We want a cordless arm trainer for people recovering from a stroke or an injury. Our dealers sell to small physio clinics and to patients at home. One set should cover arm cycling, forearm twisting, pulling exercises, light leg work, and opening and closing the fingers of either hand. The machine must be able to move the limb, resist it, or let the patient drive it. A therapist should be able to change the exercise without tools. Plan for about 1,500 sets a year. It's a mid-priced product, so cost matters, but it mustn't feel cheap.

At the crank we need 7 N·m and up to 60 rpm both ways, with 79 N at one hand. Pulling should go up to 100 N over at least 1.2 m. Everything, with storage for the accessories, sits on its own board on a table of 1,000 by 550 mm, and weighs no more than 22 kg. The crank's centre can't be more than 250 mm above the table, or shoulders creep up. The trainer must hold still on a smooth top without screws or marks, also when the power fails, and lift off for use elsewhere. Our exercise app runs on a steel-backed tablet of 217 x 143 x 8 mm. It has to stay in view and out of reach of anything that turns. One charge should last 12 hours of ordinary clinic use, from a normal USB-C charger. Rooms are dry but can reach 40 °C. There must be a stop button that works even if the software hangs.

We're a small maker of rehab equipment. A few people assemble at benches with hand tools and a small press, and tooling has to pay for itself at this volume. Dealers do the repairs, so it must come apart with ordinary tools.

---

## What the numbers ask for

- **Crank throw:** 7 N·m at 79 N gives 7 / 79 = 0.089 m, so the throw is 89 mm.
- **Bending:** the hand pushes at the grip's middle, 191 mm from the trainer's centre. This loads shafts and couplings more than the torque does.
- **Pulling:** a 7 N·m drive on a drum of 32 to 35.5 mm working radius gives 197 to 219 N. The hold-down must stand the most that the drive is allowed to pull.
- **Energy:** 12 hours from a 22.2 V, 6.4 Ah pack (142 Wh) allows a mean of 11.8 W.

## One drive, several exercises

| Choice | Taken | Rejected, and why |
|---|---|---|
| Exercises | One drive with lift-off crank and rope modules | Separate machines repeat motor, battery and controls |
| Output | Vertical, in a well on top | A horizontal output drives cranks directly, but a module would have to go on from the side, past a crank |
| Reduction | Planetary, 6:1 | A self-locking worm can't be driven by the patient; direct drive needs 55 kPa of air-gap shear from this motor |
| Hold-down | Vacuum cup | A clamp needs a table edge and can mark it |
| Cranks | Smooth discs round metal arms | Bare arms sweep past fingers and sleeves |

The vertical output costs a pair of mitre gears in the crank module. In return, both modules drop onto the same three posts and hexagon socket. A sprung plate catches the posts' necks, and one button frees it.

The body is a 145 mm drum round the drive merged with a 171 mm drum round the cup, 62 mm apart. Battery, pumps and valves stand over the cup. The crank's axis is 158.5 mm above the board and 231.5 mm above the table.

## Torque from magnet to hand

With an assumed gearing efficiency of 0.93, the rotor must give 7 / (6 × 0.93) = 1.25 N·m. The body is shut and has no fan, so I choose a 76 × 26 mm frameless motor rated at 1.5 N·m. Its air-gap shear is 1.25 / (2π × 0.0279² × 0.026) = 9.8 kPa. A 15 mm stack would work at 17 kPa, too much for a shut motor.

| In the load path | Load | Result |
|---|---|---|
| Sun gear, four meshes | 1.25 / (4 × 0.007) | 45 N each |
| Mitre gears, mean radius about 16 mm | 7 / 0.016 | 440 N |
| Cross shaft, 12 mm, at its gear's key seat | 79 N × 110 mm + 440 N × 15 mm | 116 MPa |
| Crank pin, in its 7.6 mm groove | 79 N × 69.6 mm | 128 MPa |
| Crank pin, in its 6.6 mm thread relief, if its collar comes loose | 79 N × 86.5 mm | 242 MPa |
| Module posts, three at 37 mm | (79 × 0.191 + 7) / (3 × 0.037) | 200 N each from twist |

One milled block holds all four bearings of the crank module, so the mitre gears don't depend on plastic for their mesh. An aluminium plate under it carries the module's twist to the posts.

Winding temperature in a 40 °C room is estimated at 40 + 13 W × 3.7 K/W + 3.5 W × 2.7 K/W = 98 °C. That needs a test. The battery shares the shut body and mustn't pass about 60 °C, so its temperature has to be worked out too.

## Holding on by vacuum

The cup seals on 142 mm. At 60 kPa it pulls with 950 N. The steel disc above it has a 76 mm bore, so only about 680 N of that reaches the trainer. Two rubber feet stand 102 mm ahead of the cup's centre, and about them 680 × 0.102 = 69 N·m resists a forward pull. The rope's 219 N acts 180.5 mm up and asks for 40 N·m. To the side the trainer tips about the outer pads, where 680 × 0.053 = 36 N·m holds the 100 N asked (18 N·m), but not the drive's full pull. With the rope module on, a current limit that needs no software therefore holds the drive to 4 N·m as it winds in, at 4 / (6 × 0.93 × 0.152) = 4.7 A. Only while a Hall switch sees the crank module's magnet does the limit rise to the full current. Drawn out against the gears' friction as well, the rope then pulls with 4 / (0.93² × 0.032) = 145 N, or 26 N·m of tipping. At a friction of 0.3 the cup holds 285 N sideways. One hand's 79 N, 191 mm out, also twists it with 15 N·m. On pads at a mean radius of 40 mm that needs a friction of more than 15 / (950 × 0.04) = 0.4. At 0.3 the cup holds 950 × 0.04 × 0.3 = 11.4 N·m. On the board, a plate with a hole round each front foot takes the other 3.6 N·m with 3.6 / 0.102 = 35 N. On another top the trainer turns, so the cup needs grippier rubber, to be found and tested. By weight alone, a level pull of 100 N would ask a friction of 100 / 194 = 0.52 under the board, and at 0.3 the board would slide at 58 N. It therefore stands on four lever suction cups. Each seals on 54 mm and at 60 kPa pulls with 137 N, so at 0.3 they hold 0.3 × (194 + 4 × 137) = 223 N against the rope's 145 N. Their levers swing level under the board's ends. The cup's valve is shut at rest, so the vacuum stays when power is lost. Letting air in takes power, so lifting off with a flat battery needs a hand valve, which must be added.

## Handles, pedals and forearm

Handles and pedals push onto a 10 mm pin and lock by sprung sliders. The pin's inner groove is 5.2 mm wide and the outer 3.4 mm. A handle's 4.5 mm slider therefore rides over the outer groove and locks only when it is home.

For forearm twisting, a bow-shaped handle puts the grip's middle on the crank's axis. A peg 19 mm from the pin stops it turning, so peg and pin each take 7 / 0.019 = 368 N. The peg is a hardened dowel, with a bending stress of about 195 MPa.

## Rope and air

The cord runs straight out through a ceramic eyelet. 1,400 mm of it winds in 6.6 turns.

Each glove has five blown bellows. At the pump's 100 kPa, a mean inner diameter near 10.5 mm gives about 9 N per finger, so the pump itself limits the force. Two valves fill, hold or empty the glove.

## Stop, wiring and tablet

One contact of the stop button cuts the motor's supply. The other cuts the gate drivers and the glove's air supply, and a normally open valve then vents the glove. Neither needs software. All wires stay in the fixed body and the tablet is linked by radio, so no cable crosses a joint.

The tablet's arm has friction joints with end stops and swings only backward from its working place. Upright, the tablet stands 49 mm behind the discs.

## Materials and processes at 1,500 sets

| Pieces | Material | Process, and what it asks |
|---|---|---|
| Body sleeve | 6063-T6 | Extruded, then milled; screw ports are open for the die |
| Base, motor, carrier and foot plates | 5052-H32, 4 mm | Laser-cut; flat, with threads and countersinks added |
| Motor and gear housings | 6061-T6 | Turned; motor bore and bearing seat in one chucking |
| Planetary gears, carrier, shafts, pins | 42CrMo4 | Turned; teeth hobbed or broached |
| Mitre gears | Sintered steel | Pressed; two alike share a die |
| Deck, module shells, discs, cradle | PC-ABS | Moulded; thin walls with draft |
| Pedals, forearm handle | PA6-GF30 | Moulded in halves that open at the pin |
| Suction cup | NBR | Pressed in a mould |
| Board | MDF | Routed and painted |
| Gloves, straps | Fabric, leather, PVC | Cut and sewn or riveted; bellows blown |
| Storage tray | Foam | Moulded with a hollow for each accessory |

A moulded body would need a large tool. The extrusion also spreads the motor's heat. Motor, encoder, bearings, pumps, valves, battery, stop switch, tablet and the board's suction cups are bought.

## Building and repairing it

Cup, battery, pumps and valves go onto the base plate. The finished drive comes down on its motor plate, followed by the main board, sleeve, key panel and deck. The glove hose and the deck's leads have slack, so they are connected before the deck closes. Modules and accessories are built separately. The tray is bonded to the board, because loose it would stand only up to about 10 degrees of tilt.

## Check against the brief

| Target | Verdict |
|---|---|
| 7 N·m, 60 rpm, both ways | Drive met by calculation: 1.25 N·m needed, 1.5 rated, and 37.7 rad/s × 0.152 = 5.7 V of the pack's 18 V; the sintered mitre teeth's strength to be worked out; long runs in a 40 °C room to be tested |
| 79 N at a hand | Shaft and pin met by calculation while the pin's collar is tight: 116 and 128 MPa, tripled for notches, stay under the 550 MPa that quenched and tempered 42CrMo4 bears in lasting bending. Loose, 3 × 242 = 726 MPa would break the pin, so the collar's preload must be worked out; the module's plastic base, which takes 79 × 0.191 = 15 N·m of tipping, to be tested |
| Patient can drive it | To be tested; 6:1 gearing without a lock |
| Resists the limb | At most 7 × 6.28 = 44 W comes back, for a 50 W braking resistor; its heat in the shut body to be tested |
| Forearm twisting | Plastic handle to be tested; the crank turns without end, so a limit to the forearm's range must be added |
| 100 N over 1.2 m | Drive and length met by calculation, 4 / 0.0355 = 113 N with the limit and 1.4 m; the current limit, the grip of the board's suction cups on the table and the rope module's cover screws to be tested |
| Finger exercise | To be tested; about 9 N per finger; not met for larger hands |
| Leg work | To be tested; see below |
| Table 1,000 × 550 mm | Met: 866 × 480 mm with the tablet in its working place; swung back, it overhangs; not met for the crank module, which has no place on the board while it is off, so a stand must be added |
| Crank no higher than 250 mm | Met: 231.5 mm |
| 22 kg | About 19.8 kg estimated, which leaves 2.2 kg for the larger gloves, the taller tray, the crank module's stand and the hand valve; to be weighed |
| Holds still, also without power | On its board met by calculation at a friction of 0.3; on another top not met until the cup's rubber changes; lifting off with a flat battery not met until the hand valve is added; to be tested: friction under cup and board, leakage, and marks from the cup's black rubber |
| Tablet in view, clear of moving parts | 49 mm when upright; tilted positions to be tested |
| 12 hours a charge | To be tested in mixed use; at full load about 142 / 60 W = 2.4 hours |
| USB-C charging | Met with a charger that offers 15 V at 2.1 A, not with a plain 5 V one; the trainer can't run while it charges |
| Stop without software | Met by the circuit; to be tested |
| Tool-free change | Met: one push button frees each module, handle or pedal |
| Ordinary tools for repair | Met for what is screwed, clipped or plugged; stator, key panel, light ring, disc lids and tray are bonded and are changed with the piece that they sit on |
| Cost | Not costed |

Weak spots, open until the change or answer named is in:

- There is no brake, so the stop button removes drive but doesn't clamp the cranks. The buyer must say whether a brake is needed.
- The battery has no hatch. Deck, sleeve, drive and the bracket with the pumps come off to change it. Dealers have to be asked if that will do.
- The pedals, 81 × 89 mm, carry only the forefoot. Whether leg work needs a heel rest is still to be asked.
- At 60 rpm the drive winds rope in at only 0.21 m/s, so the cord slackens when a hand returns faster. The motor's voltage leaves room for more speed, to be set and tested.
- The gloves come in one size, for a hand 172 mm long. Most men's are longer, so a larger pair must be added. The tray is full and stands at the board's rear edge, so it must grow upward for them.
- With a mould for each piece, the set would need 27 press, foam and injection moulds. Five pairs of one plastic and colour therefore share a mould each: handle collar and cap, the pedal's halves, the forearm handle's halves, the latches of both kinds of handle, and the tablet arm's covers and plugs. That leaves 22 and two blow moulds, still a heavy load for this volume, and the tooling cost per set has to be worked out.

Open points, not yet in the model that follows:

- These hold up its release: the cup's grip on other tops, its hand valve, a stand for the crank module, the limit for forearm twisting, and the larger gloves with their taller tray.
- The tooling cost per set must be worked out before tools are ordered.

design.py (build123d, millimetres) builds the pieces and their assembly, and ends with product, the parts list, where each made piece names the folder of its shop programs. Its other words: bodies: what moves as one, the first standing still; joins: how the copies of a body hold; joints: a tree, each at 0 in the pose drawn; stops: copies that meet at the end of a range; couples: gears, screws, belts and cables; followers: pushed along until they touch; springs: their two ends; cables: drawn only; order: each copy with the way it comes from, and how far; show: about six seconds of the product at work; planet: wheels on a carrier; yearly: how many are made in a year; spec: the ratings, loads, sizes and flows of such a product; drives: what moves each axis; tools: tool points with their payload. Part 1 of 5:

FILE: design.py
"""UniGym upper limb rehabilitation robot: main unit, crank module, desk, tablet arm and accessory tray."""

import math
from functools import cache

from build123d import *


# ---------------------------------------------------------------- desk
DESK_L, DESK_W, DESK_T, DESK_R = 866, 480, 33, 30
DESK_AT = (88, 0)  # its middle, from the drive's axis
DESK_EDGE = 4
FOOT_D, FOOT_H, FOOT_INSET, FOOT_EAR = 60, 40, 50, 36  # lever suction cups; their screws stand clear of the cup's rim
DESK_TOP = FOOT_H + DESK_T
DESK_FEET = [(sx * (DESK_L / 2 - FOOT_INSET), sy * (DESK_W / 2 - FOOT_INSET)) for sx in (-1, 1) for sy in (-1, 1)]
FOOT_PILOTS = [(x, y + s * FOOT_EAR) for x, y in DESK_FEET for s in (-1, 1)]
PILOT_D, PILOT_DEEP = 2.8, 22  # for the wood screws

# ---------------------------------------------------------------- main unit: heights are from the desk's top
FRONT_D, REAR_D, REAR_Y = 145, 171, 62  # a drum round the drive, merged with a drum round the suction cup
WALL = 2.5
SLEEVE_Z, SLEEVE_H = 4, 137
DECK_Z = SLEEVE_Z + SLEEVE_H
RING_Z, RING_H = DECK_Z + WALL, 3.5
MODULE_Z = RING_Z + RING_H + 0.5
SPIGOT_D, SPIGOT_H = 95, 28
WELL_Z = MODULE_Z - SPIGOT_H
WELL_R = SPIGOT_D / 2 + 0.4
PLATE_T = 4
BASE_Z = 10
BASE_TOP = BASE_Z + PLATE_T
MOTOR_PLATE_Z = WELL_Z - WALL - PLATE_T
PILLAR_D, PILLAR_L = 10, MOTOR_PLATE_Z - BASE_TOP
PILLARS = [(-54, -24), (54, -24), (-68, REAR_Y), (68, REAR_Y)]
PORT_D, PORT_IN, PORT_TAP, PORT_SPOT = 8, 8.5, 10, 13  # screw ports of the extrusion
SLEEVE_PLAY, PORT_HOLE = 0.7, 5.5  # a side, and for the ports' M4 screws: the extrusion's width strays by 1
FRONT_PORTS = [(s * (FRONT_D / 2 - PORT_IN) * math.sin(math.radians(45)), -(FRONT_D / 2 - PORT_IN) * math.cos(math.radians(45))) for s in (-1, 1)]
REAR_PORTS = [(s * (REAR_D / 2 - PORT_IN) * math.sin(math.radians(40)), REAR_Y + (REAR_D / 2 - PORT_IN) * math.cos(math.radians(40))) for s in (-1, 1)]
PANEL_W, PANEL_H, PANEL_Z, PANEL_LEDGE = 33, 116, 68, 2
PANEL_Y = 3 - FRONT_D / 2  # the panel's flat back
KEY_D, KEY_PITCH = 15, 19
KEYS = [(0, 43 - k * KEY_PITCH) for k in range(4)]  # from the panel's middle
KEY_MID = sum(y for _, y in KEYS) / 4
KEY_BOSSES = [(s * 7.5, KEY_MID + k * KEY_PITCH) for s in (-1, 1) for k in (-1, 1)]
KEY_BOARD_W, KEY_BOARD_H, KEY_BOARD_GAP = 24, 72, 6
STOP_D, STOP_Y, STOP_SEAT, STOP_HOLE, STOP_TRAVEL = 24, -40, 2.3, 16.2, 4
BUTTON_D, STEM_HOLE, BUTTON_Z, MARK_D, MARK_Y = 8, 4.2, 134, 11, 0.7 - FRONT_D / 2
USB_W, USB_H, USB_Z = 13, 7, 22.2  # opening for a USB-C plug's overmould
AIR_PORT_D, AIR_PORT_AT = 12, (67, 88)  # in the deck
CUP_D, CUP_DISC_D, CUP_DISC_BORE, CUP_DISC_T = 147, 120, 76, 4
CUP_H, CUP_LIP = BASE_Z - CUP_DISC_T, 0.6  # the lip is moulded lower than the pads, so that the unit's weight seals it
CUP_SCREWS = [(sx * 35, sy * 35) for sy in (-1, 1) for sx in (-1, 1)]  # from the cup's middle
CUP_PORT = (0, 47)
UNIT_FEET = [(-34, -40), (34, -40)]
FOOT_PLATE_W, FOOT_PLATE_HOLE, FOOT_PLATE_SCREWS = 28, 19, [(-15, -40), (15, -40)]  # on the desk, round these feet
POST_D, NECK_D, POST_H = 8, 5, 47.5
POST_SEAT_D = 9.5  # passes through the deck
POSTS = [(-27, -25.5), (27, -25.5), (0, 37)]
BOARD_T, STANDOFF_H = 1.6, 5
MAIN_BOARD = [(-62, 54, 3), (62, 54, 3), (62, 102, 3), (38, 116, 3), (30, 134, 3), (-30, 134, 3), (-38, 116, 3), (-62, 102, 3)]
MAIN_HOLES = [(-56, 60), (56, 60), (-32, 112), (32, 112)]
MAIN_BOARD_Z = MOTOR_PLATE_Z + PLATE_T + STANDOFF_H
CHARGER_EDGE = 143.8  # where its USB-C socket stands
CHARGER_BOARD = [(-41, 115, 2), (7, 115, 2), (7, 101.5, 2), (41, 101.5, 2), (41, 131, 2), (10, CHARGER_EDGE, 2), (-10, CHARGER_EDGE, 2), (-41, 131, 2)]
CHARGER_HOLES = [(-36, 124), (36, 124)]
CHARGER_Z = BASE_TOP + STANDOFF_H
MAIN_PLUGS = {"motor": (-40, 60), "battery": (40, 60), "light": (-18, 60), "dump": (20, 60), "stop": (-56, 72), "keys": (-56, 89), "hall": (56, 74), "encoder": (56, 90),
              "cup pump": (-25, 126), "valves": (-9, 126), "charger": (10, 126), "glove pump": (25, 126)}
RADIO_AT, SENSORS = (0, 106), [(-12, 84), (12, 84)]  # the pressure sensors hang under the board
GAP_PAD_L, GAP_PAD_W, GAP_PADS = 32, 14, [(-34, 87), (2, 127)]  # under the motor's bridge and the charger's diode
CHARGER_PLUG, THERMISTOR_PLUG, KEY_PLUG = (27.5, 122), (-28, 119), (0, 24)
LIGHT_BOARD_OD, LIGHT_BOARD_ID, LIGHT_BOARD_T = 136, 108, 0.8
LIGHT_R = 61.5  # the circle of the lamps' plug and of the Hall switches for the crank module and for its shaft
LIGHT_PLUG, ROPE_SENSE_R = (0, LIGHT_R), 56.2
CRANK_SENSE, ROPE_SENSE = 300, 60  # the angles at which each module has its magnet
PACK_L, PACK_W, PACK_H, PACK_Y, PAD_T = 112, 38, 70, 67, 3  # 6S2P of 18650 cells
PAD_FREE = 4  # the bracket squeezes each pad to PAD_T
SHEET_T = 2
BRACKET_Y = PACK_Y + PACK_W / 2 + 1 + SHEET_T  # its rear face
BRACKET_W, BRACKET_TOP_W, BRACKET_FOOT = 128, 80, 15
PUMP_D, PUMP_L, PUMP_X, PUMP_Z, CLIP_TAB = 27, 60, 36, 62, 21
VALVES, VALVE_Z, VALVE_SPAN = (-13, 0, 13), 62, 38
CROSS_Y, CROSS_Z, CROSS_ARM = 124, VALVE_Z + 4, 7  # hose crosses behind the first two valves
DUMP_AT, DUMP_L, DUMP_EARS, DUMP_BARB_Z, DUMP_HOSE_L = (22, 68), 26, [(-10, 0), (10, 0)], 4, 39  # the glove's dump valve stands on the battery's bracket
RESISTOR_AT, RESISTOR_EARS, RESISTOR_L = (30, -8), [(-10.7, -19.85), (10.7, 19.85)], 70

# ---------------------------------------------------------------- drive: frameless motor and planetary reducer
MODULE, SUN_TEETH, PLANET_TEETH = 0.7, 20, 40
RING_TEETH = SUN_TEETH + 2 * PLANET_TEETH
RATIO = 1 + RING_TEETH / SUN_TEETH
ORBIT = MODULE * (SUN_TEETH + PLANET_TEETH) / 2
BACKLASH = 0.04  # taken off each tooth
SUN_W, PLANET_W, RING_W, RING_OD = 8.5, 8, 10, 86
DRIVE_D, GEAR_HOUSING_H, MOTOR_HOUSING_H = 89, 20, 48
RING_GEAR_Z = MOTOR_PLATE_Z - GEAR_HOUSING_H - RING_W
CAP_Z = RING_GEAR_Z - MOTOR_HOUSING_H
TIE_R, MOUNT_R, CAP_R, PILOT_OD = 39.5, 32, 41, 54
STATOR_D, STATOR_BORE, STACK_H, WINDING_H, ROTOR_BORE = 76, 57, 26, 5, 46
WINDING_OD, WINDING_ID, WINDING_ROOM = 71, 59.6, 73  # the end turns, and the housing's bore round them
STATOR_Z = RING_GEAR_Z - 13  # the shoulder that it is bonded against
LEAD_R, LEAD_L, LEAD_ANGLES = 32.5, 15, (150, 170, 190)
HALL_ANGLE = 70  # the Hall sensors' lead leaves behind the braking resistor
ENCODER_POSTS = [(0, -15), (0, 15)]
HEX_AF, SOCKET_AF, SOCKET_DEEP = 24, 24.1, 5.5
CARRIER_Z = RING_GEAR_Z + 9.6

# ---------------------------------------------------------------- modules: heights are from the housing's underside
HOUSING_D, HOUSING_H = 145, 36
ROPE_HOUSING_D, ROPE_HOUSING_H = 100, 42
DIMPLE_D, DIMPLE_DEEP = 10, 0.8
NOTCH_W, NOTCH_H = 1, 9  # the index mark, at its top
SHAFT_Z, SHAFT_D = 11, 12
CRANK_Z = MODULE_Z + SHAFT_Z
FLOOR_T = 3
LATCH_T, LATCH_Z, LATCH_LAP, LATCH_TRAVEL = 2, 0.5, 2, 2
TONGUE_Y, TONGUE_W, TONGUE_Z, TONGUE_TOP = -42.5, 8, -18, -8
SPRING_D, SPRING_WIRE, SPRING_L, SPRING_FREE = 5.5, 0.5, 10, 15
SPRING_RIB_Y = -23
COVER_SCREW_R, COVER_SEAT = 60, 20
MITRE_MODULE, MITRE_TEETH, MITRE_FRONT, MITRE_BACK, MITRE_OD = 2, 18, 13.5, 24, 38.4  # faces from the cones' apex
BLOCK_L, BLOCK_W, BLOCK_PAD_L, EAR_T, EAR_R = 82, 34, 62, 10, 17  # gear carrier
BLOCK_SCREWS = [(sx * 25, sy * 10) for sx in (-1, 1) for sy in (-1, 1)]
KEY_W, KEY_L, KEY_DEEP, KEYWAY_TO = 4, 10, 2.5, 7.8  # DIN 6885 A 4 x 4 x 10
SPACER_D = 15
SHAFT_SLOT_R = SPACER_D / 2 + 1  # in the cover, behind the discs' hubs
SPACER_L = BLOCK_L / 2 - 8 + MITRE_FRONT
SHORT_SPACER_L = BLOCK_L / 2 - 8 - MITRE_BACK
FLATS_AF, SHAFT_END = 9, 99
ROPE_Z, DRUM_D, DRUM_FLANGE, DRUM_W = 33, 62, 77, 7  # three turns wide and four layers deep, of which the cord fills two and a half
ROPE_WOUND_D, OUTLET_X = 71, -33.5  # the cord leaves straight forward, on the tangent to its middle layer, with 5 degrees of fleet angle
OUTLET_D, OUTLET_Y, EYELET_D, EYELET_L, EYELET_FLANGE, EYELET_LIP = 11.4, -39, 7, 11, 10.5, 3.5  # the eyelet's boss and its face
ROPE_BOSS_Z, DRUM_HUB = 20, 11  # the upper bearing stands right under the drum

# ---------------------------------------------------------------- cranks and handles: z runs outward from the disc's face
DISC_D, DISC_T, DISC_X, LID_T = 222, 16, 107.5, 3
HUB_D, FLARE_D, FLARE_L = 19, 90, 18
THROW, PEG_IN, PEG_D, PEG_L = 89, 19, 5, 7
PIN_D, PIN_L, GROOVES, GROOVE_D, GROOVE_R = 10, 68, (15.5, 58), 7.6, 1
GROOVE_WIDTHS = (5.2, 3.4)  # the outer groove takes only a pedal's thin slider; a handle's rides over it and locks only when it is home
BUSH_D, BUSH_L = 12, 10
ARM_T, ARM_BOSS_D, PIN_THREAD, ARM_SCREWS = 10, 22, 8, [(0, 44), (0, 57)]
ARM_SINK_D, ARM_WEB = 5.2, (-7, -5.5)  # the shell's bosses reach up to a web that their screws clamp
ARM_BOSS_Z = BLOCK_L / 2 + SPACER_L - DISC_X
COLLAR_D, COLLAR_Z, GRIP_Z, GRIP_D, GRIP_L = 48, 1.5, 28.5, 33, 110
CORE_D, NOSE_D = 26, 18
SLIDER_T, SLIDER_EDGE, SLIDER_LAP, SLIDER_TRAVEL, SLIDER_TAIL = 4.5, 0.8, 1.5, 1.7, 11.5
PEDAL_SLIDER_T, TANG_W = 3, 3
PUSH_W, PUSH_L = 9, 22
CAP_TOP, NOSE_Z = GROOVES[0] - SLIDER_T / 2 - 0.2, GROOVES[0] + SLIDER_T / 2 + 0.2
COLLAR_SCREWS = [(0, -16.2), (0, 16.2)]

# ---------------------------------------------------------------- tablet arm
ARM_AT = (-292, 206)  # set back until the tablet, however it is tilted, stays behind discs and hands
LOWER_ANGLE, UPPER_ANGLE = 74.3, 22.3
FLANGE_W, FLANGE_T, STUB_D, STUB_H, SWIVEL_D = 56, 5, 29, 28, 16
FLANGE_SCREWS = [(sx * 20, sy * 20) for sx in (-1, 1) for sy in (-1, 1)]
SHOULDER_Z, LOWER_L, UPPER_L = 46, 236, 247
# From level, and from the lower link. At the forward stops, with the ball anywhere, the cradle is 27 off the discs, 56 off a grip, 20 off a pedal and 60 over the deck.
SHOULDER_RANGE, ELBOW_RANGE = (74, 120), (-53, 0)
SWIVEL_RANGE = (0, 80)  # backward only, away from the cranks
STOP_PIN_D, STOP_PIN_R, STOP_PIN_ANGLE = 3, 10, 45  # these pins run in the cheeks' slots
TUBE_H, TUBE_W, TUBE_R, FRICTION_T = 30, 20, 2.5, 1.5
CONE_T = 1.2  # a conical washer under each pivot's nut keeps 3 kN on the friction washers; it is drawn flat
CHANNEL_W = TUBE_W + 2 * FRICTION_T + 2 * SHEET_T
SIDE_W, SIDE_T, SIDE_PEGS = 34, 10, (40, LOWER_L / 2, LOWER_L - 40)
BALL_D, STUD_L, BALL_BACK, BALL_UP, CLAMP_R, CLAMP_HOLE = 16, 17, 9, 38, 15, 13.5
TABLET_W, TABLET_H, TABLET_T, BEZEL = 217, 143, 8, 5.5
CRADLE_T = 2
TABLET_EDGE = 1.5  # round its back
MAGNETS = [(sx * 70, sy * 42) for sx in (-1, 1) for sy in (-1, 1)]
PORT_GAP, KEY_GAP, TABLET_KEYS_X = 100, 50, 70  # the rim is open at the tablet's socket and speakers, and at its keys
PUSH_OUT_D, PUSH_OUTS = 24, [(-40, -40), (40, -40)]  # fingers push the tablet off its magnets through these

# ---------------------------------------------------------------- tray: x to the right, y up, z out of the foam's face
TRAY_W, TRAY_H, TRAY_T, TRAY_R, RIM_W, RIM_H = 305, 416, 94, 38, 10, 6  # thick enough to stand at 10 degrees
TRAY_AT = (355.5, 145)  # so far back that a hand on the right grip passes it
ROPE_AT, ROPE_TURN = (-41.5, 141, 2.5 - ROPE_HOUSING_H), 39  # turned so that its outlet points down
PEDAL_D, PEDAL_FLAT, PEDAL_STUD_X = 89, 37.5, 43.5
PEDAL_TOP, PEDAL_LOW = 16, -13  # from the pin's axis
PEDALS_AT, PEDAL_APART = (-41.5, 25, 1 - PEDAL_TOP), 43.5
STRAP_W, STRAP_T, STRAP_RIVETS, RIVET_HOLE = 18, 2, [(-23, -4.5), (-23, 4.5)], 3.1
BOW_COLLAR_L, BOW_REACH, BOW_DROP, BOW_R, BOW_END = GRIP_Z - COLLAR_Z, 86, 2 * THROW, 30, 39  # collar and grip are the handles'; the grip's middle lies on the crank's axis
BOW_PAD_T = 2
BOW_AT = (33, 169, -12)
CUFF_D, CUFF_W, CUFF_T, CUFF_AT = 45, 46, 3, (100, -55, -17.5)
TAPE_W, TAPE_T = 40, 1
HEM_W, HEM_T = 11, 1
D_RING_W, D_RING_H, D_RING_WIRE = 28, 12, 2.5
WEB_T, WEB_W = 1.2, 12
BAR_D, BAR_L, BAR_CORE_D, BAR_BORE, BAR_AT = 22, 90, 16, 14, (71, -178, -9)
# A right glove lies on its palm, with the wrist's middle at the origin. It takes a hand 172 long: 186 round the palm, 66 round a finger.
GLOVES_AT, GLOVES_APART, GLOVE_FLOORS = (-52, -195), 26, (-28, -63.5)  # the right glove lies over the left
GLOVE_T, GUSSET_T, GUSSET_H = 1.5, 1, 15
GLOVE_H = GUSSET_H + 2 * GLOVE_T
PALM_W, FINGER_W, THUMB_W, CROTCH_R = 80, 20, 22, 1.6
FINGERS = [((-30, 153), (-30, 76)), ((2, 162), (-10, 76)), ((31, 152), (10, 76)), ((53, 129), (30, 76))]  # tip, root
THUMB = ((-71, 88), (-28, 28))
WRISTBAND_W, WRISTBAND_LAP, PATCH_W, PATCH_H = 22, 40, 72, 60
BELLOWS_D, LONG_BELLOWS, SHORT_BELLOWS, BELLOWS_PITCH = 16, 13, 8, 6  # across, folds, and their pitch
MANIFOLD_W, MANIFOLD_H, MANIFOLD_T, MANIFOLD_AT = 46, 26, 11, (13, 26)

PITCH = {2.5: 0.45, 3: 0.5, 4: 0.7, 5: 0.8, 6: 1}
CLEAR = {3: 3.4, 4: 4.5, 5: 5.5, 6: 6.6}
LEAD_IN = EDGE_BREAK = 0.3
CORNER_R, ROOT_FILLET = 1.2, 0.7  # inside corners of mouldings: between walls, and at the roots of ribs and bosses
GATE_POCKET_W, GATE_POCKET_DEEP = 7, 0.6
SHUT_OFF = 3.5  # degrees, where the halves of a mould shut on each other
CUT = Mode.SUBTRACT
AXIS = [(0, 0)]


# ================================================================ features
def polar(radius, *angles):
    return [(radius * math.cos(math.radians(a)), radius * math.sin(math.radians(a))) for a in angles]


def shifted(points, x, y):
    return [(p[0] + x, p[1] + y) for p in points]


def corners(points):
    """The lines and arcs round points (x, y), (x, y, radius) or (x, y, -chamfer): each is (start, middle of an arc or None, end)."""
    turns = []
    for before, here, after in zip(points[-1:] + points[:-1], points, points[1:] + points[:1]):
        at, size = Vector(*here[:2]), here[2] if len(here) > 2 else 0
        back, on = (Vector(*before[:2]) - at).normalized(), (Vector(*after[:2]) - at).normalized()
        half = math.radians(back.get_angle(on)) / 2
        leg = size / math.tan(half) if size > 0 else -size
        turns.append((at + back * leg, at + (back + on).normalized() * (size / math.sin(half) - size) if size > 0 else None, at + on * leg))
    pieces = [p for turn, following in zip(turns, turns[1:] + turns[:1]) for p in (turn, (turn[2], None, following[0]))]
    return [p for p in pieces if (p[0] - p[2]).length > 1e-6]


def face_of(pieces):
    return Face(Wire([Edge.make_line(a, b) if m is None else Edge.make_three_point_arc(a, m, b) for a, m, b in pieces]))


def outline(points):
    face = face_of(corners(points))
    return face if face.normal_at().Z > 0 else -face


def half_section(outer, bore=None):
    """The points (radius, z) round a turned piece, from its outside and its bore as (diameter, z, corner), each with z rising."""
    inner = bore[::-1] if bore else [(0, outer[-1][1]), (0, outer[0][1])]
    return [(d / 2, *rest) for d, *rest in outer + inner]


def turned(outer, bore=None, mode=Mode.ADD):
    revolve(Plane.XZ * outline(half_section(outer, bore)), Axis.Z, mode=mode)


def rods(places, d, z0, z1, mode=Mode.ADD, end_d=None):
    """Cylinders or cones along z: d at z0, end_d at z1."""
    with Locations(*[Location((x, y, (z0 + z1) / 2), (0 if z1 > z0 else 180, 0, 0)) for x, y in places]):
        Cylinder(d / 2, abs(z1 - z0), mode=mode) if end_d is None else Cone(d / 2, end_d / 2, abs(z1 - z0), mode=mode)


def cross_rod(d, start, end, mode=CUT):
    way = Vector(end) - Vector(start)
    add(Solid.make_cylinder(d / 2, way.length, Plane(start, z_dir=way)), mode=mode)


def tapped(places, m, z0, z1):
    """Blind threads from z0 to z1, drilled three pitches further."""
    rods(places, m, z0, z1, CUT)
    rods(places, m - PITCH[m], z1, z1 + math.copysign(3 * PITCH[m], z1 - z0), CUT)


def countersunk(places, m, z0, z1):
    """ISO 10642 seats at z0."""
    rods(places, CLEAR[m], z0, z1, CUT)
    rods(places, 2.24 * m, z0, z0 + math.copysign(1.12 * m - CLEAR[m] / 2, z1 - z0), CUT, CLEAR[m])


def lead_in(d, at, inward, size=LEAD_IN):
    """The chamfer at the mouth of a bore of diameter d."""
    add(Solid.make_cone(d / 2 + size, d / 2 - size, 2 * size, Plane(at, z_dir=inward)), mode=CUT)


def pilot_holes(places, d, mouth, floor):
    """Cored holes with draft, d across in their middle."""
    rods(places, d + 0.01 * abs(floor - mouth), mouth, floor, CUT, d - 0.01 * abs(floor - mouth))


def bosses(places, d, z0, z1, hole=0, deep=0):
    """Drafted screw bosses: d across their tips at z1, rooted at z0."""
    rods(places, d + 0.025 * abs(z1 - z0), z0, z1, end_d=d)
    if hole:
        pilot_holes(places, hole, z1, z1 + math.copysign(deep, z0 - z1))


def prism(face, z0, z1, mode=Mode.ADD, taper=0):
    """A flat shape drawn from z0 to z1; with taper it narrows on the way."""
    for one in face.faces():
        way = 1 if z1 > z0 else -1
        extrude(Pos(0, 0, z0) * (one if one.normal_at().Z * way > 0 else -one), abs(z1 - z0), taper=taper, mode=mode)


def rectangle(w, h, r=0, at=(0, 0)):
    return outline([(at[0] + sx * w / 2, at[1] + sy * h / 2, r) for sx, sy in ((-1, -1), (1, -1), (1, 1), (-1, 1))])


def band(a, b, w, round_ends=False):
    """A strip of width w from a to b."""
    way = Vector(*b) - Vector(*a)
    with BuildSketch() as strip:
        with Locations(Location((Vector(*a) + Vector(*b)) / 2, math.degrees(math.atan2(way.Y, way.X)))):
            SlotCenterToCenter(way.length, w) if round_ends else Rectangle(way.length, w)
    return strip.sketch


def stadium(w, h):
    return band((0, (w - h) / 2), (0, (h - w) / 2), w, True)


def teardrop(big, small, apart):
    """Two circles, the small one at y = apart, and their tangents."""
    lean = math.degrees(math.asin((big - small) / apart))
    (b1, b2), (s1, s2) = polar(big, lean, 180 - lean), shifted(polar(small, lean, 180 - lean), 0, apart)
    return face_of([(b2, (0, -big), b1), (b1, None, s1), (s1, (0, apart + small), s2), (s2, None, b2)])


def rib(a, b, thick, z0, z1):
    prism(band(a, b, thick), z0, z1, taper=0.6)


def inside_corners(part):
    """The sharp edges at which two faces meet in a hollow."""
    sides = {}
    for face in part.faces():
        for edge in face.edges():
            sides.setdefault(edge, []).append((face.normal_at(edge @ 0.5), edge % 0.5) if edge.length > 0.01 else None)
    return ShapeList(edge for edge, pair in sides.items() if len(pair) == 2 and all(pair) and pair[0][0].cross(pair[1][0]).dot(pair[0][1]) < -0.1)


def at_height(edges, z):
    return edges.filter_by(lambda edge: all(abs((edge @ t).Z - z) < 0.01 for t in (0, 0.5, 1)))


def upright(edges):
    return edges.filter_by(lambda edge: abs((edge % 0.5).Z) > 0.95)


def hexagon(af, r=0):
    return outline([(x, y, r) for x, y in polar(af / math.sqrt(3), *range(0, 360, 60))])


def folded(steps, thick, start=(0, 0), heading=0):
    """The edge of a bent strip, standing in XZ. steps are straight lengths and (angle, inner radius); its underside begins at start."""
    way = Vector(1, 0).rotate(Axis.Z, heading)
    at, sides = Vector(*start) + way.rotate(Axis.Z, 90) * thick / 2, ([], [])
    for step in steps:
        if isinstance(step, tuple):
            centre = at + way.rotate(Axis.Z, 90) * math.copysign(step[1] + thick / 2, step[0])
            stops = [(centre + (at - centre).rotate(Axis.Z, step[0] * k / 2), way.rotate(Axis.Z, step[0] * k / 2)) for k in range(3)]
        else:
            stops = [(at, way), None, (at + way * step, way)]
        for side, turn in zip(sides, (-90, 90)):
            side.append([s and s[0] + s[1].rotate(Axis.Z, turn) * thick / 2 for s in stops])
        at, way = stops[-1]
    under, over = sides
    return Plane.XZ * face_of([*under, (under[-1][2], None, over[-1][2]), *[p[::-1] for p in over[::-1]], (over[0][0], None, under[0][0])])


def flank(teeth, module, low, high, thinned):
    """(radius, half of the tooth's angle) at root, start, middle and tip of a 20 degree involute."""
    pitch = teeth * module / 2
    base = pitch * math.cos(math.radians(20))
    involute = lambda r: math.tan(a := math.acos(min(1, base / r))) - a
    start = max(low + 0.1 * module, base)
    return [(r, (math.pi * module / 2 - thinned) / (2 * pitch) + involute(pitch) - involute(r)) for r in (low, start, (start + high) / 2, high)]


def spur_gear(teeth, addendum=1.0):
    side = flank(teeth, MODULE, MODULE * (teeth / 2 - 1.25), MODULE * (teeth / 2 + addendum), BACKLASH)
    spots = [Vector(r, 0).rotate(Axis.Z, 360 * k / teeth + s * math.degrees(a)) for k in range(teeth) for s in (-1, 1) for r, a in side[::-s]]
    spots.append(spots[0])
    return face_of([(spots[k + a], None if b - a == 1 else spots[k + a + 1], spots[k + b]) for k in range(0, 8 * teeth, 8) for a, b in ((0, 1), (1, 3), (3, 4), (4, 6), (6, 7), (7, 8))])


def ring_gear_gaps():
    side = flank(RING_TEETH, MODULE, MODULE * (RING_TEETH / 2 - 0.9), MODULE * (RING_TEETH / 2 + 1.25), -BACKLASH)
    side = [side[0], *side[2:]]
    return [polar(r, 360 * (k + 0.5) / RING_TEETH + s * math.degrees(a))[0] for k in range(RING_TEETH) for s in (-1, 1) for r, a in side[::-s]]


def keyway(z0, z1):
    prism(rectangle(KEYWAY_TO, KEY_W, at=(KEYWAY_TO / 2, 0)), z0, z1, CUT)


def key_seat(at, way, along):
    """A closed keyway in a 12 shaft, open toward way."""
    extrude(Plane(Vector(at) + Vector(way) * (SHAFT_D / 2 - KEY_DEEP), x_dir=along, z_dir=way) * band((KEY_W / 2 - KEY_L / 2, 0), (KEY_L / 2 - KEY_W / 2, 0), KEY_W, True), KEY_W, mode=CUT)


def groove(d, z0, z1, over, corner=0.0):
    """A groove of diameter d in a round of diameter over; corner is the radius at its root."""
    turned([(over + 1, z0), (over + 1, z1)], [(d, z0, corner), (d, z1, corner)], CUT)


# ================================================================ desk
def make_desk():
    with BuildPart() as desk:
        prism(rectangle(DESK_L, DESK_W, DESK_R), 0, DESK_T)
        fillet(desk.edges().filter_by(Plane.XY), DESK_EDGE)
        rods(FOOT_PILOTS, PILOT_D, 0, PILOT_DEEP, CUT)
        rods(ARM_PILOTS + PLATE_PILOTS, PILOT_D, DESK_T, DESK_T - PILOT_DEEP, CUT)
    return desk.part


ARM_PILOTS = shifted(FLANGE_SCREWS, ARM_AT[0] - DESK_AT[0], ARM_AT[1] - DESK_AT[1])
PLATE_PILOTS = shifted(FOOT_PLATE_SCREWS, -DESK_AT[0], -DESK_AT[1])
FOOT_SEAT = 3.5


def make_foot_plate():
    """The trainer's front feet drop into it, so that a push on one handle can't turn the trainer on its board."""
    with BuildPart() as plate:
        prism(band(*UNIT_FEET, FOOT_PLATE_W, True), 0, PLATE_T)
        rods(UNIT_FEET, FOOT_PLATE_HOLE, 0, PLATE_T, CUT)
        rods(FOOT_PLATE_SCREWS, CLEAR[4], 0, PLATE_T, CUT)
        rods(FOOT_PLATE_SCREWS, 8.1, PLATE_T, PLATE_T - 1.8, CUT, CLEAR[4])
    return plate.part


# ================================================================ main unit: shell
@cache
def twin_drums(inset):
    with BuildSketch() as plan:
        Circle(FRONT_D / 2 - inset)
        with Locations((0, REAR_Y)):
            Circle(REAR_D / 2 - inset)
        fillet(plan.vertices().filter_by(lambda v: 5 < v.Y < 25), 1 + inset)
    return plan.sketch


@cache
def sleeve_section():
    with BuildSketch() as section:
        add(twin_drums(0))
        add(twin_drums(WALL), mode=CUT)
        for port, centre in [(p, (0, 0)) for p in FRONT_PORTS] + [(p, (0, REAR_Y)) for p in REAR_PORTS]:
            with Locations(Location(port, math.degrees(math.atan2(port[1] - centre[1], port[0] - centre[0])))):
                Circle(PORT_D / 2)
                Rectangle(PORT_IN - 1, WALL, align=(Align.MIN, Align.CENTER))
                Circle(1.65, mode=CUT)
                Rectangle(PORT_D, 1.6, align=(Align.MAX, Align.CENTER), mode=CUT)  # the port is open, as the die needs
    return section.sketch


def index_mark():
    """The drop round the release button, seen from the front."""
    tip = DECK_Z + 2 - BUTTON_Z
    touch = math.degrees(math.asin(MARK_D / 2 / tip))
    right, left = [Vector(*p) for p in polar(MARK_D / 2, touch, 180 - touch)]
    return face_of([(left, Vector(0, -MARK_D / 2), right), (right, None, Vector(1, tip - 2)), (Vector(1, tip - 2), None, Vector(1, tip + 2)),
                    (Vector(1, tip + 2), None, Vector(-1, tip + 2)), (Vector(-1, tip + 2), None, Vector(-1, tip - 2)), (Vector(-1, tip - 2), None, left)])


def facing_front(y, z):
    return Plane((0, y, z), x_dir=(1, 0, 0), z_dir=(0, -1, 0))


def make_sleeve():
    back = REAR_Y + REAR_D / 2
    with BuildPart() as sleeve:
        prism(sleeve_section(), SLEEVE_Z, DECK_Z)
        rods(FRONT_PORTS + REAR_PORTS, PORT_SPOT, SLEEVE_Z, BASE_TOP, CUT)  # the ports stand on the base plate
        rods(FRONT_PORTS + REAR_PORTS, PORT_SPOT, DECK_Z, DECK_Z - 3, CUT)  # and leave room for the deck's skirt
        rods(FRONT_PORTS + REAR_PORTS, 4, BASE_TOP, BASE_TOP + PORT_TAP, CUT)
        rods(REAR_PORTS, 4, DECK_Z - 3, DECK_Z - 3 - PORT_TAP, CUT)
        extrude(facing_front(PANEL_Y, PANEL_Z) * stadium(PANEL_W + 0.3, PANEL_H + 0.3), 5, mode=CUT)
        extrude(facing_front(PANEL_Y + 5, PANEL_Z) * stadium(PANEL_W - 2 * PANEL_LEDGE, PANEL_H - 2 * PANEL_LEDGE), 6, mode=CUT)
        extrude(facing_front(MARK_Y, BUTTON_Z) * index_mark(), 2, dir=(0, -1, 0), mode=CUT)
        cross_rod(BUTTON_D + 0.2, (0, -FRONT_D / 2 - 1, BUTTON_Z), (0, PANEL_Y + 1, BUTTON_Z))
        extrude(facing_front(back + 1, USB_Z) * band((USB_H / 2 - USB_W / 2, 0), (USB_W / 2 - USB_H / 2, 0), USB_H, True), 6, mode=CUT)
    return sleeve.part


WELL_FLOOR = WELL_Z - DECK_Z  # the deck's z = 0 lies on the sleeve
WELL_OUTSIDE = [(2 * (WELL_R + WALL), WELL_FLOOR - WALL, CORNER_R + WALL), (2 * (WELL_R + WALL) + 0.7, 0)]
WELL_FACE = WELL_R + WALL + 0.35 * (BUTTON_Z - DECK_Z - WELL_FLOOR + WALL) / (WALL - WELL_FLOOR)  # where the button's spring bears
BUTTON_TRAVEL = LATCH_TRAVEL + 0.1
DECK_SEAT = 0.3  # under its screws' heads


def make_deck(drilled=True):
    with BuildPart() as deck:
        prism(twin_drums(0), 0, WALL)
        fillet(deck.edges().group_by(Axis.Z)[-1], 0.8)
        prism(twin_drums(WALL + SLEEVE_PLAY), 0, -WALL)
        prism(twin_drums(WALL + SLEEVE_PLAY + 1.6), 0, -WALL, CUT)
        fillet(inside_corners(deck.part), 0.4)  # small, so that the sleeve's edge keeps its play
        turned(WELL_OUTSIDE)
        fillet(inside_corners(deck.part), CORNER_R)
        for side in (-1, 1):
            rib((side * 22, 44.5), (side * 22, 137), 1.5, 0, -WALL)
        stop = -WELL_FACE - SPRING_L + BUTTON_TRAVEL
        rib((-5, stop + 0.7), (5, stop + 0.7), 1.5, 0, BUTTON_Z + 3.1 - DECK_Z)  # ends the release button's stroke
        fillet(at_height(inside_corners(deck.part), 0), ROOT_FILLET)
        turned([(2 * WELL_R, WELL_FLOOR, CORNER_R), (2 * WELL_R + 0.7, WALL - 0.8), (2 * WELL_R + 2.3, WALL)], mode=CUT)
        rods(AXIS, 46, WELL_FLOOR - WALL, WELL_FLOOR, CUT)
        rods(POSTS, POST_SEAT_D + 0.4, WELL_FLOOR - WALL, WELL_FLOOR, CUT)
        rods(REAR_PORTS, PORT_SPOT - 2 * SLEEVE_PLAY, 0, -3)
        rods(REAR_PORTS, PORT_HOLE, -3, WALL, CUT)
        rods(REAR_PORTS, 8.8, DECK_SEAT, WALL, CUT)
        rods([AIR_PORT_AT], AIR_PORT_D + 0.2, 0, WALL, CUT)
        prism(rectangle(12, 8, 1, LIGHT_PLUG), 0, WALL, CUT)  # the light board's plug hangs through
        if drilled:
            cross_rod(STEM_HOLE, (0, -WELL_R - 4, BUTTON_Z - DECK_Z), (0, 1 - WELL_R, BUTTON_Z - DECK_Z))
    return deck.part


def make_light_ring():
    with BuildPart() as ring:
        turned([(FRONT_D - 0.6, 0), (FRONT_D - 0.8, RING_H, 1.2)], [(102, 0), (102.2, RING_H, 0.5)])
        turned([(FRONT_D - 4.6, 0), (FRONT_D - 4.8, RING_H - 1.2, 0.4)], [(106, 0), (106.2, RING_H - 1.2, 0.4)], CUT)
    return ring.part


def panel_crown(radius):
    """The round front that panel and keys share; their z = 0 is the panel's back."""
    with Locations((0, 0, PANEL_Y)):
        Cylinder(radius, 2 * PANEL_H, rotation=(90, 0, 0), mode=Mode.INTERSECT)


def make_key_panel():
    with BuildPart() as panel:
        prism(stadium(PANEL_W, PANEL_H), 0, 4, taper=1)
        panel_crown(FRONT_D / 2 + 0.3)
        rods(KEYS, KEY_D, 0, 4, CUT, KEY_D + 0.2)
        rods([(0, STOP_Y)], STOP_HOLE, 0, 4, CUT)
        rods([(0, STOP_Y)], 21, STOP_SEAT, 4, CUT)
        bosses(KEY_BOSSES, 4.6, 0, -KEY_BOARD_GAP, 1.8, 6.2)
    return panel.part


def make_keypad():
    with BuildPart() as pad:
        rods(KEYS, KEY_D - 0.8, 0, 5)
        panel_crown(FRONT_D / 2 + 0.8)
        prism(rectangle(KEY_BOARD_W, KEY_BOARD_H + 3, 5, (0, KEY_MID)), -1, 0)
        rods(KEYS, KEY_D - 2.6, -1, 1.6, CUT)
        rods(KEYS, 4, -0.8, 1.6)  # each presses its switch
        rods(KEY_BOSSES, 4.9, -1, 0, CUT)
        for side in (-1, 1):
            prism(rectangle(1.6, KEY_BOARD_H - 8, 0.5, (side * (KEY_BOARD_W / 2 - 0.8), KEY_MID)), -KEY_BOARD_GAP, -1)
    return pad.part


BUTTON_L = FRONT_D / 2 + 0.3 + TONGUE_Y - 0.1  # its z = 0 is the face that the finger presses
BUTTON_HEAD = FRONT_D / 2 + 0.3 - WELL_FACE - SPRING_L
BUTTON_CLIP = FRONT_D / 2 + 0.3 - WELL_R - 0.05
BUTTON = [(4, -BUTTON_L, -0.8), (4, -BUTTON_HEAD), (BUTTON_D, -BUTTON_HEAD, -0.3), (BUTTON_D, 0, 1)]


def make_release_button():
    with BuildPart() as button:
        turned(BUTTON)
        groove(3.2, -BUTTON_CLIP - 0.65, -BUTTON_CLIP, 4)  # DIN 6799 3.2
    return button.part


POST_STUD, POST_HEX, POST_COLLAR = 15, 12, 3
POST_SHOULDER = SPIGOT_H + LATCH_Z + LATCH_T + 0.2
POST = [(6, -POST_STUD, -0.7), (6, -WALL), (POST_SEAT_D, -WALL), (POST_SEAT_D, 0), (13, 0), (13, POST_COLLAR), (POST_D, POST_COLLAR), (POST_D, POST_H - 6, 5), (2.4, POST_H, 1)]
POST_NECK = [(POST_D, POST_SHOULDER - 5.8), (NECK_D, POST_SHOULDER - LATCH_T - 0.6), (NECK_D, POST_SHOULDER), (POST_D, POST_SHOULDER)]


def make_locking_post():
    """It is tightened onto the motor plate, with thread lock; its hexagon only keeps the deck down."""
    with BuildPart() as post:
        turned(POST)
        prism(hexagon(POST_HEX), -POST_STUD, POST_H, Mode.INTERSECT)
        turned([(POST_D + 1, POST_NECK[0][1]), (POST_D + 1, POST_SHOULDER)], POST_NECK[:3], CUT)
        groove(4.7, -WALL - 2, -WALL, 6)  # thread relief
    return post.part


# ================================================================ main unit: frame
def make_suction_cup():
    with BuildPart() as cup:
        turned([(CUP_D, -CUP_LIP), (CUP_D, 0.8), (CUP_DISC_D + 6, CUP_H - 1, 6), (CUP_DISC_D, CUP_H)])
        turned([(CUP_D - 5, -CUP_LIP), (CUP_DISC_D + 2, 3, 4)], mode=CUT)
        rods(AXIS + polar(27, *range(0, 360, 60)) + polar(50, *range(15, 360, 30)), 12, 3, 0, end_d=10)  # pads that the vacuum draws onto the desk
        rods(CUP_SCREWS, 7, CUP_H, CUP_H - 1.5, CUT)
        rods([CUP_PORT], 5.5, 0, CUP_H, CUT)
    return cup.part


def make_cup_disc():
    with BuildPart() as disc:
        rods(AXIS, CUP_DISC_D, 0, CUP_DISC_T)
        rods(CUP_SCREWS, 4, 0, CUP_DISC_T, CUT)
        rods([CUP_PORT], 5, 0, CUP_DISC_T, CUT)
        rods(AXIS, CUP_DISC_BORE, 0, CUP_DISC_T, CUT)
    return disc.part


BASE_TAPS = {3: CHARGER_HOLES + shifted(RESISTOR_EARS, *RESISTOR_AT), 4: UNIT_FEET}

def make_base_plate(drilled=True):
    with BuildPart() as plate:
        prism(twin_drums(WALL + SLEEVE_PLAY), 0, PLATE_T)
        prism(rectangle(60, 10, at=(0, PANEL_Y - 1)), 0, PLATE_T, CUT)
        rods(PILLARS, CLEAR[5], 0, PLATE_T, CUT)
        rods(FRONT_PORTS + REAR_PORTS, PORT_HOLE, 0, PLATE_T, CUT)
        rods(shifted(CUP_SCREWS, 0, REAR_Y), CLEAR[4], 0, PLATE_T, CUT)
        rods(shifted([CUP_PORT], 0, REAR_Y), 12, 0, PLATE_T, CUT)
        for m, places in BASE_TAPS.items() if drilled else ():
            rods(places, m, 0, PLATE_T, CUT)
    return plate.part


MOUNT_SCREWS = polar(MOUNT_R, *range(0, 360, 60))
MOTOR_PLATE = [(26, -48, 10), (63, -29, 8), (60, -14, 6), (48, -4, 10), (48, 42, 10), (76, 55, 8), (75, 70, 8), (38, 119, 6)]


def make_motor_plate(drilled=True):
    with BuildPart() as plate:
        prism(outline(MOTOR_PLATE + [(-x, y, r) for x, y, r in MOTOR_PLATE[::-1]]), 0, PLATE_T)
        prism(rectangle(36, 38, 8, (0, 82)), 0, PLATE_T, CUT)
        rods(AXIS, PILOT_OD + 0.3, 0, PLATE_T, CUT)
        rods(PILLARS, CLEAR[5], 0, PLATE_T, CUT)
        rods(POSTS, CLEAR[6], 0, PLATE_T, CUT)
        rods(MOUNT_SCREWS, CLEAR[4], 0, PLATE_T, CUT)
        if drilled:
            countersunk(MOUNT_SCREWS, 4, PLATE_T, 0)
            rods(MAIN_HOLES, 3, 0, PLATE_T, CUT)
    return plate.part


PILLAR, PILLAR_TAP = [(PILLAR_D, 0, -0.5), (PILLAR_D, PILLAR_L, -0.5)], 11


def make_pillar():
    with BuildPart() as pillar:
        turned(PILLAR)
        tapped(AXIS, 5, 0, PILLAR_TAP)
        tapped(AXIS, 5, PILLAR_L, PILLAR_L - PILLAR_TAP)
    return pillar.part


# The bracket's x runs forward from its foot's rear edge, its y across the unit.
BRACKET_RISE = PACK_H + 2 * PAD_T
BRACKET = [BRACKET_FOOT - SHEET_T, (90, SHEET_T), BRACKET_RISE - 3 * SHEET_T, (-90, SHEET_T), PACK_W + 1.4 - 2 * SHEET_T, (-90, SHEET_T), 8]
BRACKET_HOLES = [(BRACKET_Y + BRACKET_FOOT - REAR_Y - y, x) for x, y in CUP_SCREWS[2:]]
BRACKET_TOP = BASE_TOP + BRACKET_RISE + SHEET_T
DUMP_TAPS = [(BRACKET_Y + BRACKET_FOOT - y, x) for x, y in shifted(DUMP_EARS, *DUMP_AT)]
BRACKET_TAPS = [(s * (PUMP_X + CLIP_TAB), PUMP_Z - BASE_TOP) for s in (-1, 1)] + [(x, VALVE_Z - BASE_TOP + s * VALVE_SPAN / 2) for x in VALVES for s in (-1, 1)]


def make_battery_bracket():
    with BuildPart() as bracket:
        extrude(folded(BRACKET, SHEET_T), BRACKET_W / 2, both=True)
        for side in (-1, 1):
            prism(rectangle(140, BRACKET_W, at=(0, side * (BRACKET_TOP_W + BRACKET_W) / 2)), BRACKET_RISE - 12, BRACKET_RISE + 5, CUT)
        rods(BRACKET_HOLES, CLEAR[4], 0, SHEET_T, CUT)
        rods(DUMP_TAPS, 3, BRACKET_RISE, BRACKET_RISE + SHEET_T, CUT)
        for y, z in BRACKET_TAPS:
            cross_rod(3, (BRACKET_FOOT - 1, y, z), (BRACKET_FOOT + SHEET_T + 1, y, z))
    return bracket.part


def make_battery_pad():
    with BuildPart() as pad:
        prism(rectangle(BRACKET_TOP_W, PACK_W - 6, 4), 0, PAD_FREE)
    return pad.part


def make_main_board():
    with BuildPart() as board:
        prism(outline(MAIN_BOARD), 0, BOARD_T)
        rods(MAIN_HOLES, 3.2, 0, BOARD_T, CUT)
    return board.part


def make_charger_board():
    with BuildPart() as board:
        prism(outline(CHARGER_BOARD), 0, BOARD_T)
        rods(CHARGER_HOLES, 3.2, 0, BOARD_T, CUT)
    return board.part


def make_key_board():
    with BuildPart() as board:
        prism(rectangle(KEY_BOARD_W, KEY_BOARD_H, 2, (0, KEY_MID)), 0, BOARD_T)
        rods(KEY_BOSSES, 2.2, 0, BOARD_T, CUT)
    return board.part


def make_light_board():
    with BuildPart() as board:
        rods(AXIS, LIGHT_BOARD_OD, 0, LIGHT_BOARD_T)
        rods(AXIS, LIGHT_BOARD_ID, 0, LIGHT_BOARD_T, CUT)
    return board.part


# ================================================================ drive
TIE_SCREWS = polar(TIE_R, 30, 150, 270)
CAP_SCREWS = polar(CAP_R, 45, 135, 225, 292)  # the last is out of step: it clocks the cap, and its head clears the braking resistor
MOTOR_HOUSING = ([(DRIVE_D, -MOTOR_HOUSING_H, -0.5), (DRIVE_D, 2, -0.3)],
                 [(STATOR_D + 0.05, -MOTOR_HOUSING_H, -0.5), (STATOR_D + 0.05, STATOR_Z - RING_GEAR_Z), (WINDING_ROOM, STATOR_Z - RING_GEAR_Z), (WINDING_ROOM, -7),
                  (15.99, -7, -0.3), (15.99, -2), (13, -2), (13, 0), (RING_OD, 0), (RING_OD, 2, -0.3)])


def make_motor_housing():
    with BuildPart() as housing:
        turned(*MOTOR_HOUSING)
        tapped(TIE_SCREWS, 4, 0, -9)
        tapped(CAP_SCREWS, 3, -MOTOR_HOUSING_H, 8 - MOTOR_HOUSING_H)
    return housing.part


CAP_T = 4
MOTOR_CAP = ([(DRIVE_D, -CAP_T, -0.5), (DRIVE_D, 0), (STATOR_D, 0), (STATOR_D, 1.2, -0.3), (22, 1.2), (22, 4, -0.3)], [(12, -CAP_T), (12, -1.5), (16.03, -1.5), (16.03, 4, -0.3)])
LEAD_HOLES = polar(LEAD_R, HALL_ANGLE, *LEAD_ANGLES)


def make_motor_cap():
    with BuildPart() as cap:
        turned(*MOTOR_CAP)
        rods(CAP_SCREWS, CLEAR[3], -CAP_T, 0, CUT)
        rods(LEAD_HOLES, 5, -CAP_T, 2, CUT)
        rods(ENCODER_POSTS, 3, -CAP_T, 2, CUT)
    return cap.part


BEARING_SPAN = MOTOR_HOUSING_H - 11  # the shaft's z = 0 stands on the lower bearing
SUN_TOP = BEARING_SPAN + 16.2
ROTOR_END, MAGNET_Z, HOLDER_STEM_D, HOLDER_STEM_L = -5.5, -11, 4, 5
ROTOR_SHAFT = [(8, ROTOR_END, -0.3), (8, 0), (10, 0, -0.3), (10, BEARING_SPAN, -0.3), (8, BEARING_SPAN), (8, SUN_TOP, -0.5)]


def make_rotor_shaft():
    with BuildPart() as shaft:
        turned(ROTOR_SHAFT)
        rods(AXIS, HOLDER_STEM_D, ROTOR_END, ROTOR_END + HOLDER_STEM_L + 0.5, CUT)
    return shaft.part


MAGNET_HOLDER = [(8, MAGNET_Z, -0.3), (8, ROTOR_END), (HOLDER_STEM_D - 0.04, ROTOR_END), (HOLDER_STEM_D - 0.04, ROTOR_END + HOLDER_STEM_L, -0.5)]


def make_magnet_holder():
    """Keeps the encoder's magnet off the steel shaft, which would short its poles."""
    with BuildPart() as holder:
        turned(MAGNET_HOLDER)
        rods(AXIS, 6.1, MAGNET_Z, MAGNET_Z + 3, CUT)
    return holder.part


HUB_FLANGE_D, HUB_RECESS_D, HUB_SEAT_L = ROTOR_BORE + 3, ROTOR_BORE - 7, 22
ROTOR_HUB = ([(HUB_FLANGE_D, -1.5, -0.3), (HUB_FLANGE_D, 0), (ROTOR_BORE - 0.04, 0), (ROTOR_BORE - 0.04, HUB_SEAT_L, -0.5)],
             [(9.965, -1.5, -0.3), (9.965, 12, -0.5), (HUB_RECESS_D, 12), (HUB_RECESS_D, HUB_SEAT_L, -0.3)])


def make_rotor_hub():
    with BuildPart() as hub:
        turned(*ROTOR_HUB)
    return hub.part


SUN = ([(MODULE * (SUN_TEETH + 2), 0, -0.3), (MODULE * (SUN_TEETH + 2), SUN_W, -0.3)], [(7.97, 0, -0.3), (7.97, SUN_W, -0.3)])
PLANET = ([(MODULE * (PLANET_TEETH + 1.8), 0, -0.3), (MODULE * (PLANET_TEETH + 1.8), PLANET_W, -0.3)], [(8, 0, -0.3), (8, PLANET_W, -0.3)])


def make_sun_gear():
    with BuildPart() as gear:
        turned(*SUN)
        prism(spur_gear(SUN_TEETH, 1.1), 0, SUN_W, Mode.INTERSECT)
    return gear.part


def make_planet_gear():
    with BuildPart() as gear:
        turned(*PLANET)
        prism(spur_gear(PLANET_TEETH), 0, PLANET_W, Mode.INTERSECT)
    return gear.part


RING_GEAR = ([(RING_OD - 0.06, 0, -0.5), (RING_OD - 0.06, RING_W, -0.5)], [(68.5, 0), (68.5, RING_W)])


def make_ring_gear():
    with BuildPart() as gear:
        turned(*RING_GEAR)
        prism(outline(ring_gear_gaps()), 0, RING_W, CUT)
        rods(TIE_SCREWS, CLEAR[4], 0, RING_W, CUT)
    return gear.part


def make_thrust_washer():
    with BuildPart() as washer:
        turned([(68.2, 0), (68.2, 1)], [(18, 0), (18, 1)])
    return washer.part


CARRIER_FLANGE, CARRIER_SEAT, CARRIER_H = 5.7, 6.4, WELL_Z - 1 - CARRIER_Z
PLANET_PINS = polar(ORBIT, 0, 90, 180, 270)
CARRIER_WEB = CARRIER_H - SOCKET_DEEP - 2  # a web under the socket shuts fingers and dirt out of the gears
CARRIER = ([(53, 0, -0.5), (53, CARRIER_FLANGE, -0.3), (38, CARRIER_FLANGE), (38, CARRIER_SEAT), (35, CARRIER_SEAT), (35, CARRIER_H, -0.5)], [(22, 0, -0.5), (22, CARRIER_WEB)])
CARRIER_CLIP = CARRIER_SEAT + 16
PIN_SEAT_D, SOCKET_R, SOCKET_LEAD = 4.5, 1.6, 0.5


def make_planet_carrier():
    with BuildPart() as carrier:
        turned(CARRIER[0])
        rods(AXIS, CARRIER[1][0][0], 0, CARRIER_WEB, CUT)
        lead_in(CARRIER[1][0][0], (0, 0, 0), (0, 0, 1), 0.5)
        groove(33, CARRIER_CLIP, CARRIER_CLIP + 1.6, 35)  # DIN 471 35
        prism(hexagon(SOCKET_AF, SOCKET_R), CARRIER_H - SOCKET_DEEP, CARRIER_H, CUT)
        chamfer(carrier.faces().sort_by(Axis.Z)[-1].inner_wires()[0].edges(), SOCKET_LEAD)
        rods(PLANET_PINS, PIN_SEAT_D, 0, CARRIER_SEAT, CUT)
        rods(PLANET_PINS, PIN_SEAT_D + 2 * LEAD_IN, 0, LEAD_IN, CUT, PIN_SEAT_D)
    return carrier.part


# The journal runs in a 6 bush with 0.03 to 0.08 of play; its shoulder stops on the carrier.
PLANET_PIN = [(5.96, -8.3, -0.5), (5.96, 0), (PIN_SEAT_D + 0.02, 0), (PIN_SEAT_D + 0.02, CARRIER_FLANGE - 0.2, -0.3)]


def make_planet_pin():
    with BuildPart() as pin:
        turned(PLANET_PIN)
    return pin.part


GEAR_HOUSING = ([(DRIVE_D, -2, -0.3), (DRIVE_D, GEAR_HOUSING_H, -0.5), (PILOT_OD, GEAR_HOUSING_H), (PILOT_OD, GEAR_HOUSING_H + 2, -0.3)],
                [(RING_OD, -2, -0.3), (RING_OD, 0), (68, 0, -0.5), (68, 6), (46.98, 6, -0.3), (46.98, 13), (44, 13), (44, 15), (46.98, 15), (46.98, GEAR_HOUSING_H + 2, -0.3)])
TIE_SINK = 7


def make_gear_housing():
    with BuildPart() as housing:
        turned(*GEAR_HOUSING)
        rods(TIE_SCREWS, CLEAR[4], 0, GEAR_HOUSING_H, CUT)
        rods(TIE_SCREWS, 7.5, GEAR_HOUSING_H - TIE_SINK, GEAR_HOUSING_H, CUT)
        tapped(MOUNT_SCREWS, 4, GEAR_HOUSING_H, GEAR_HOUSING_H - 9)
        tapped(POSTS, 6, GEAR_HOUSING_H, GEAR_HOUSING_H - 10)
    return housing.part


# ================================================================ crank and rope modules
TONGUE_SLOT_W = 10.8  # at its mouth
TONGUE_SLOT = [(s * TONGUE_SLOT_W / 2, y) for s, y in ((-1, -SPIGOT_D / 2 - 3), (1, -SPIGOT_D / 2 - 3), (1, TONGUE_Y + 2.8), (-1, TONGUE_Y + 2.8))]
COVER_SCREWS = polar(COVER_SCREW_R, 45, 135, 225, 315)
SENSE_MAGNET, ROPE_MAGNET = polar(LIGHT_R, CRANK_SENSE), polar(39.6, ROPE_SENSE)
ROPE_FLOOR, CRANK_FLOOR = FLOOR_T - SPIGOT_H, PLATE_T + FLOOR_T - SPIGOT_H
POST_WAIST = -21  # a tube bears on its post here, low down
POST_TUBE = ([(16.6, -SPIGOT_H + 1), (16.4, -23.5), (12.4, -19.5), (11.9, LATCH_Z)], [(13.6, -SPIGOT_H), (13.3, -24.5), (8.4, POST_WAIST), (8.8, LATCH_Z)])
TUBE_STEM, TUBE_FOOT = [(12.5, -SPIGOT_H + 1), POST_TUBE[0][-1]], [*POST_TUBE[0][:2], (11.4, -18.5)]


def post_tubes(profile, mode=Mode.ADD):
    for place in POSTS:
        add(Solid.revolve(Pos(*place) * (Plane.XZ * outline(half_section(profile))), 360, Axis((*place, 0), (0, 0, 1))), mode=mode)


def in_spigot(edges):
    return edges.filter_by(lambda edge: math.hypot((edge @ 0.5).X, (edge @ 0.5).Y) < SPIGOT_D / 2 - 2)


def spigot(rim_d, floor, tube, neck_r=0):
    """The spigot that stands in the well, with a tube for each post and the rib that the latch spring bears on."""
    with BuildPart() as base:
        turned([(SPIGOT_D - 0.8, -SPIGOT_H, 1.5), (SPIGOT_D, 0, neck_r), (rim_d, 0), (rim_d, WALL)])
        turned([(SPIGOT_D - 5.2, floor, CORNER_R), (SPIGOT_D - 4.4, WALL)], mode=CUT)
        post_tubes(tube)
        for place in POSTS:
            rib(place, polar(46, math.degrees(math.atan2(place[1], place[0])))[0], 2.6, floor, -0.5)  # ties the tube to the wall
        rib((-2.8, SPRING_RIB_Y + 0.9), (2.8, SPRING_RIB_Y + 0.9), 2.4, floor, 4.5)
        rib((0, SPRING_RIB_Y + 1), (0, SPRING_RIB_Y - 10), 2, floor, -1.9)
        for x in (-12, 12):  # the latch plate rests against these
            rib((x, LATCH_FRONT + 2.2), (x, -44.8), 2.2, floor, LATCH_Z + LATCH_T)
        fillet(in_spigot(inside_corners(base.part)), ROOT_FILLET)
    return base.part


def spigot_openings():
    post_tubes(POST_TUBE[1], CUT)
    prism(outline(TONGUE_SLOT), -SPIGOT_H, TONGUE_TOP, CUT, SHUT_OFF)  # the release button reaches in here
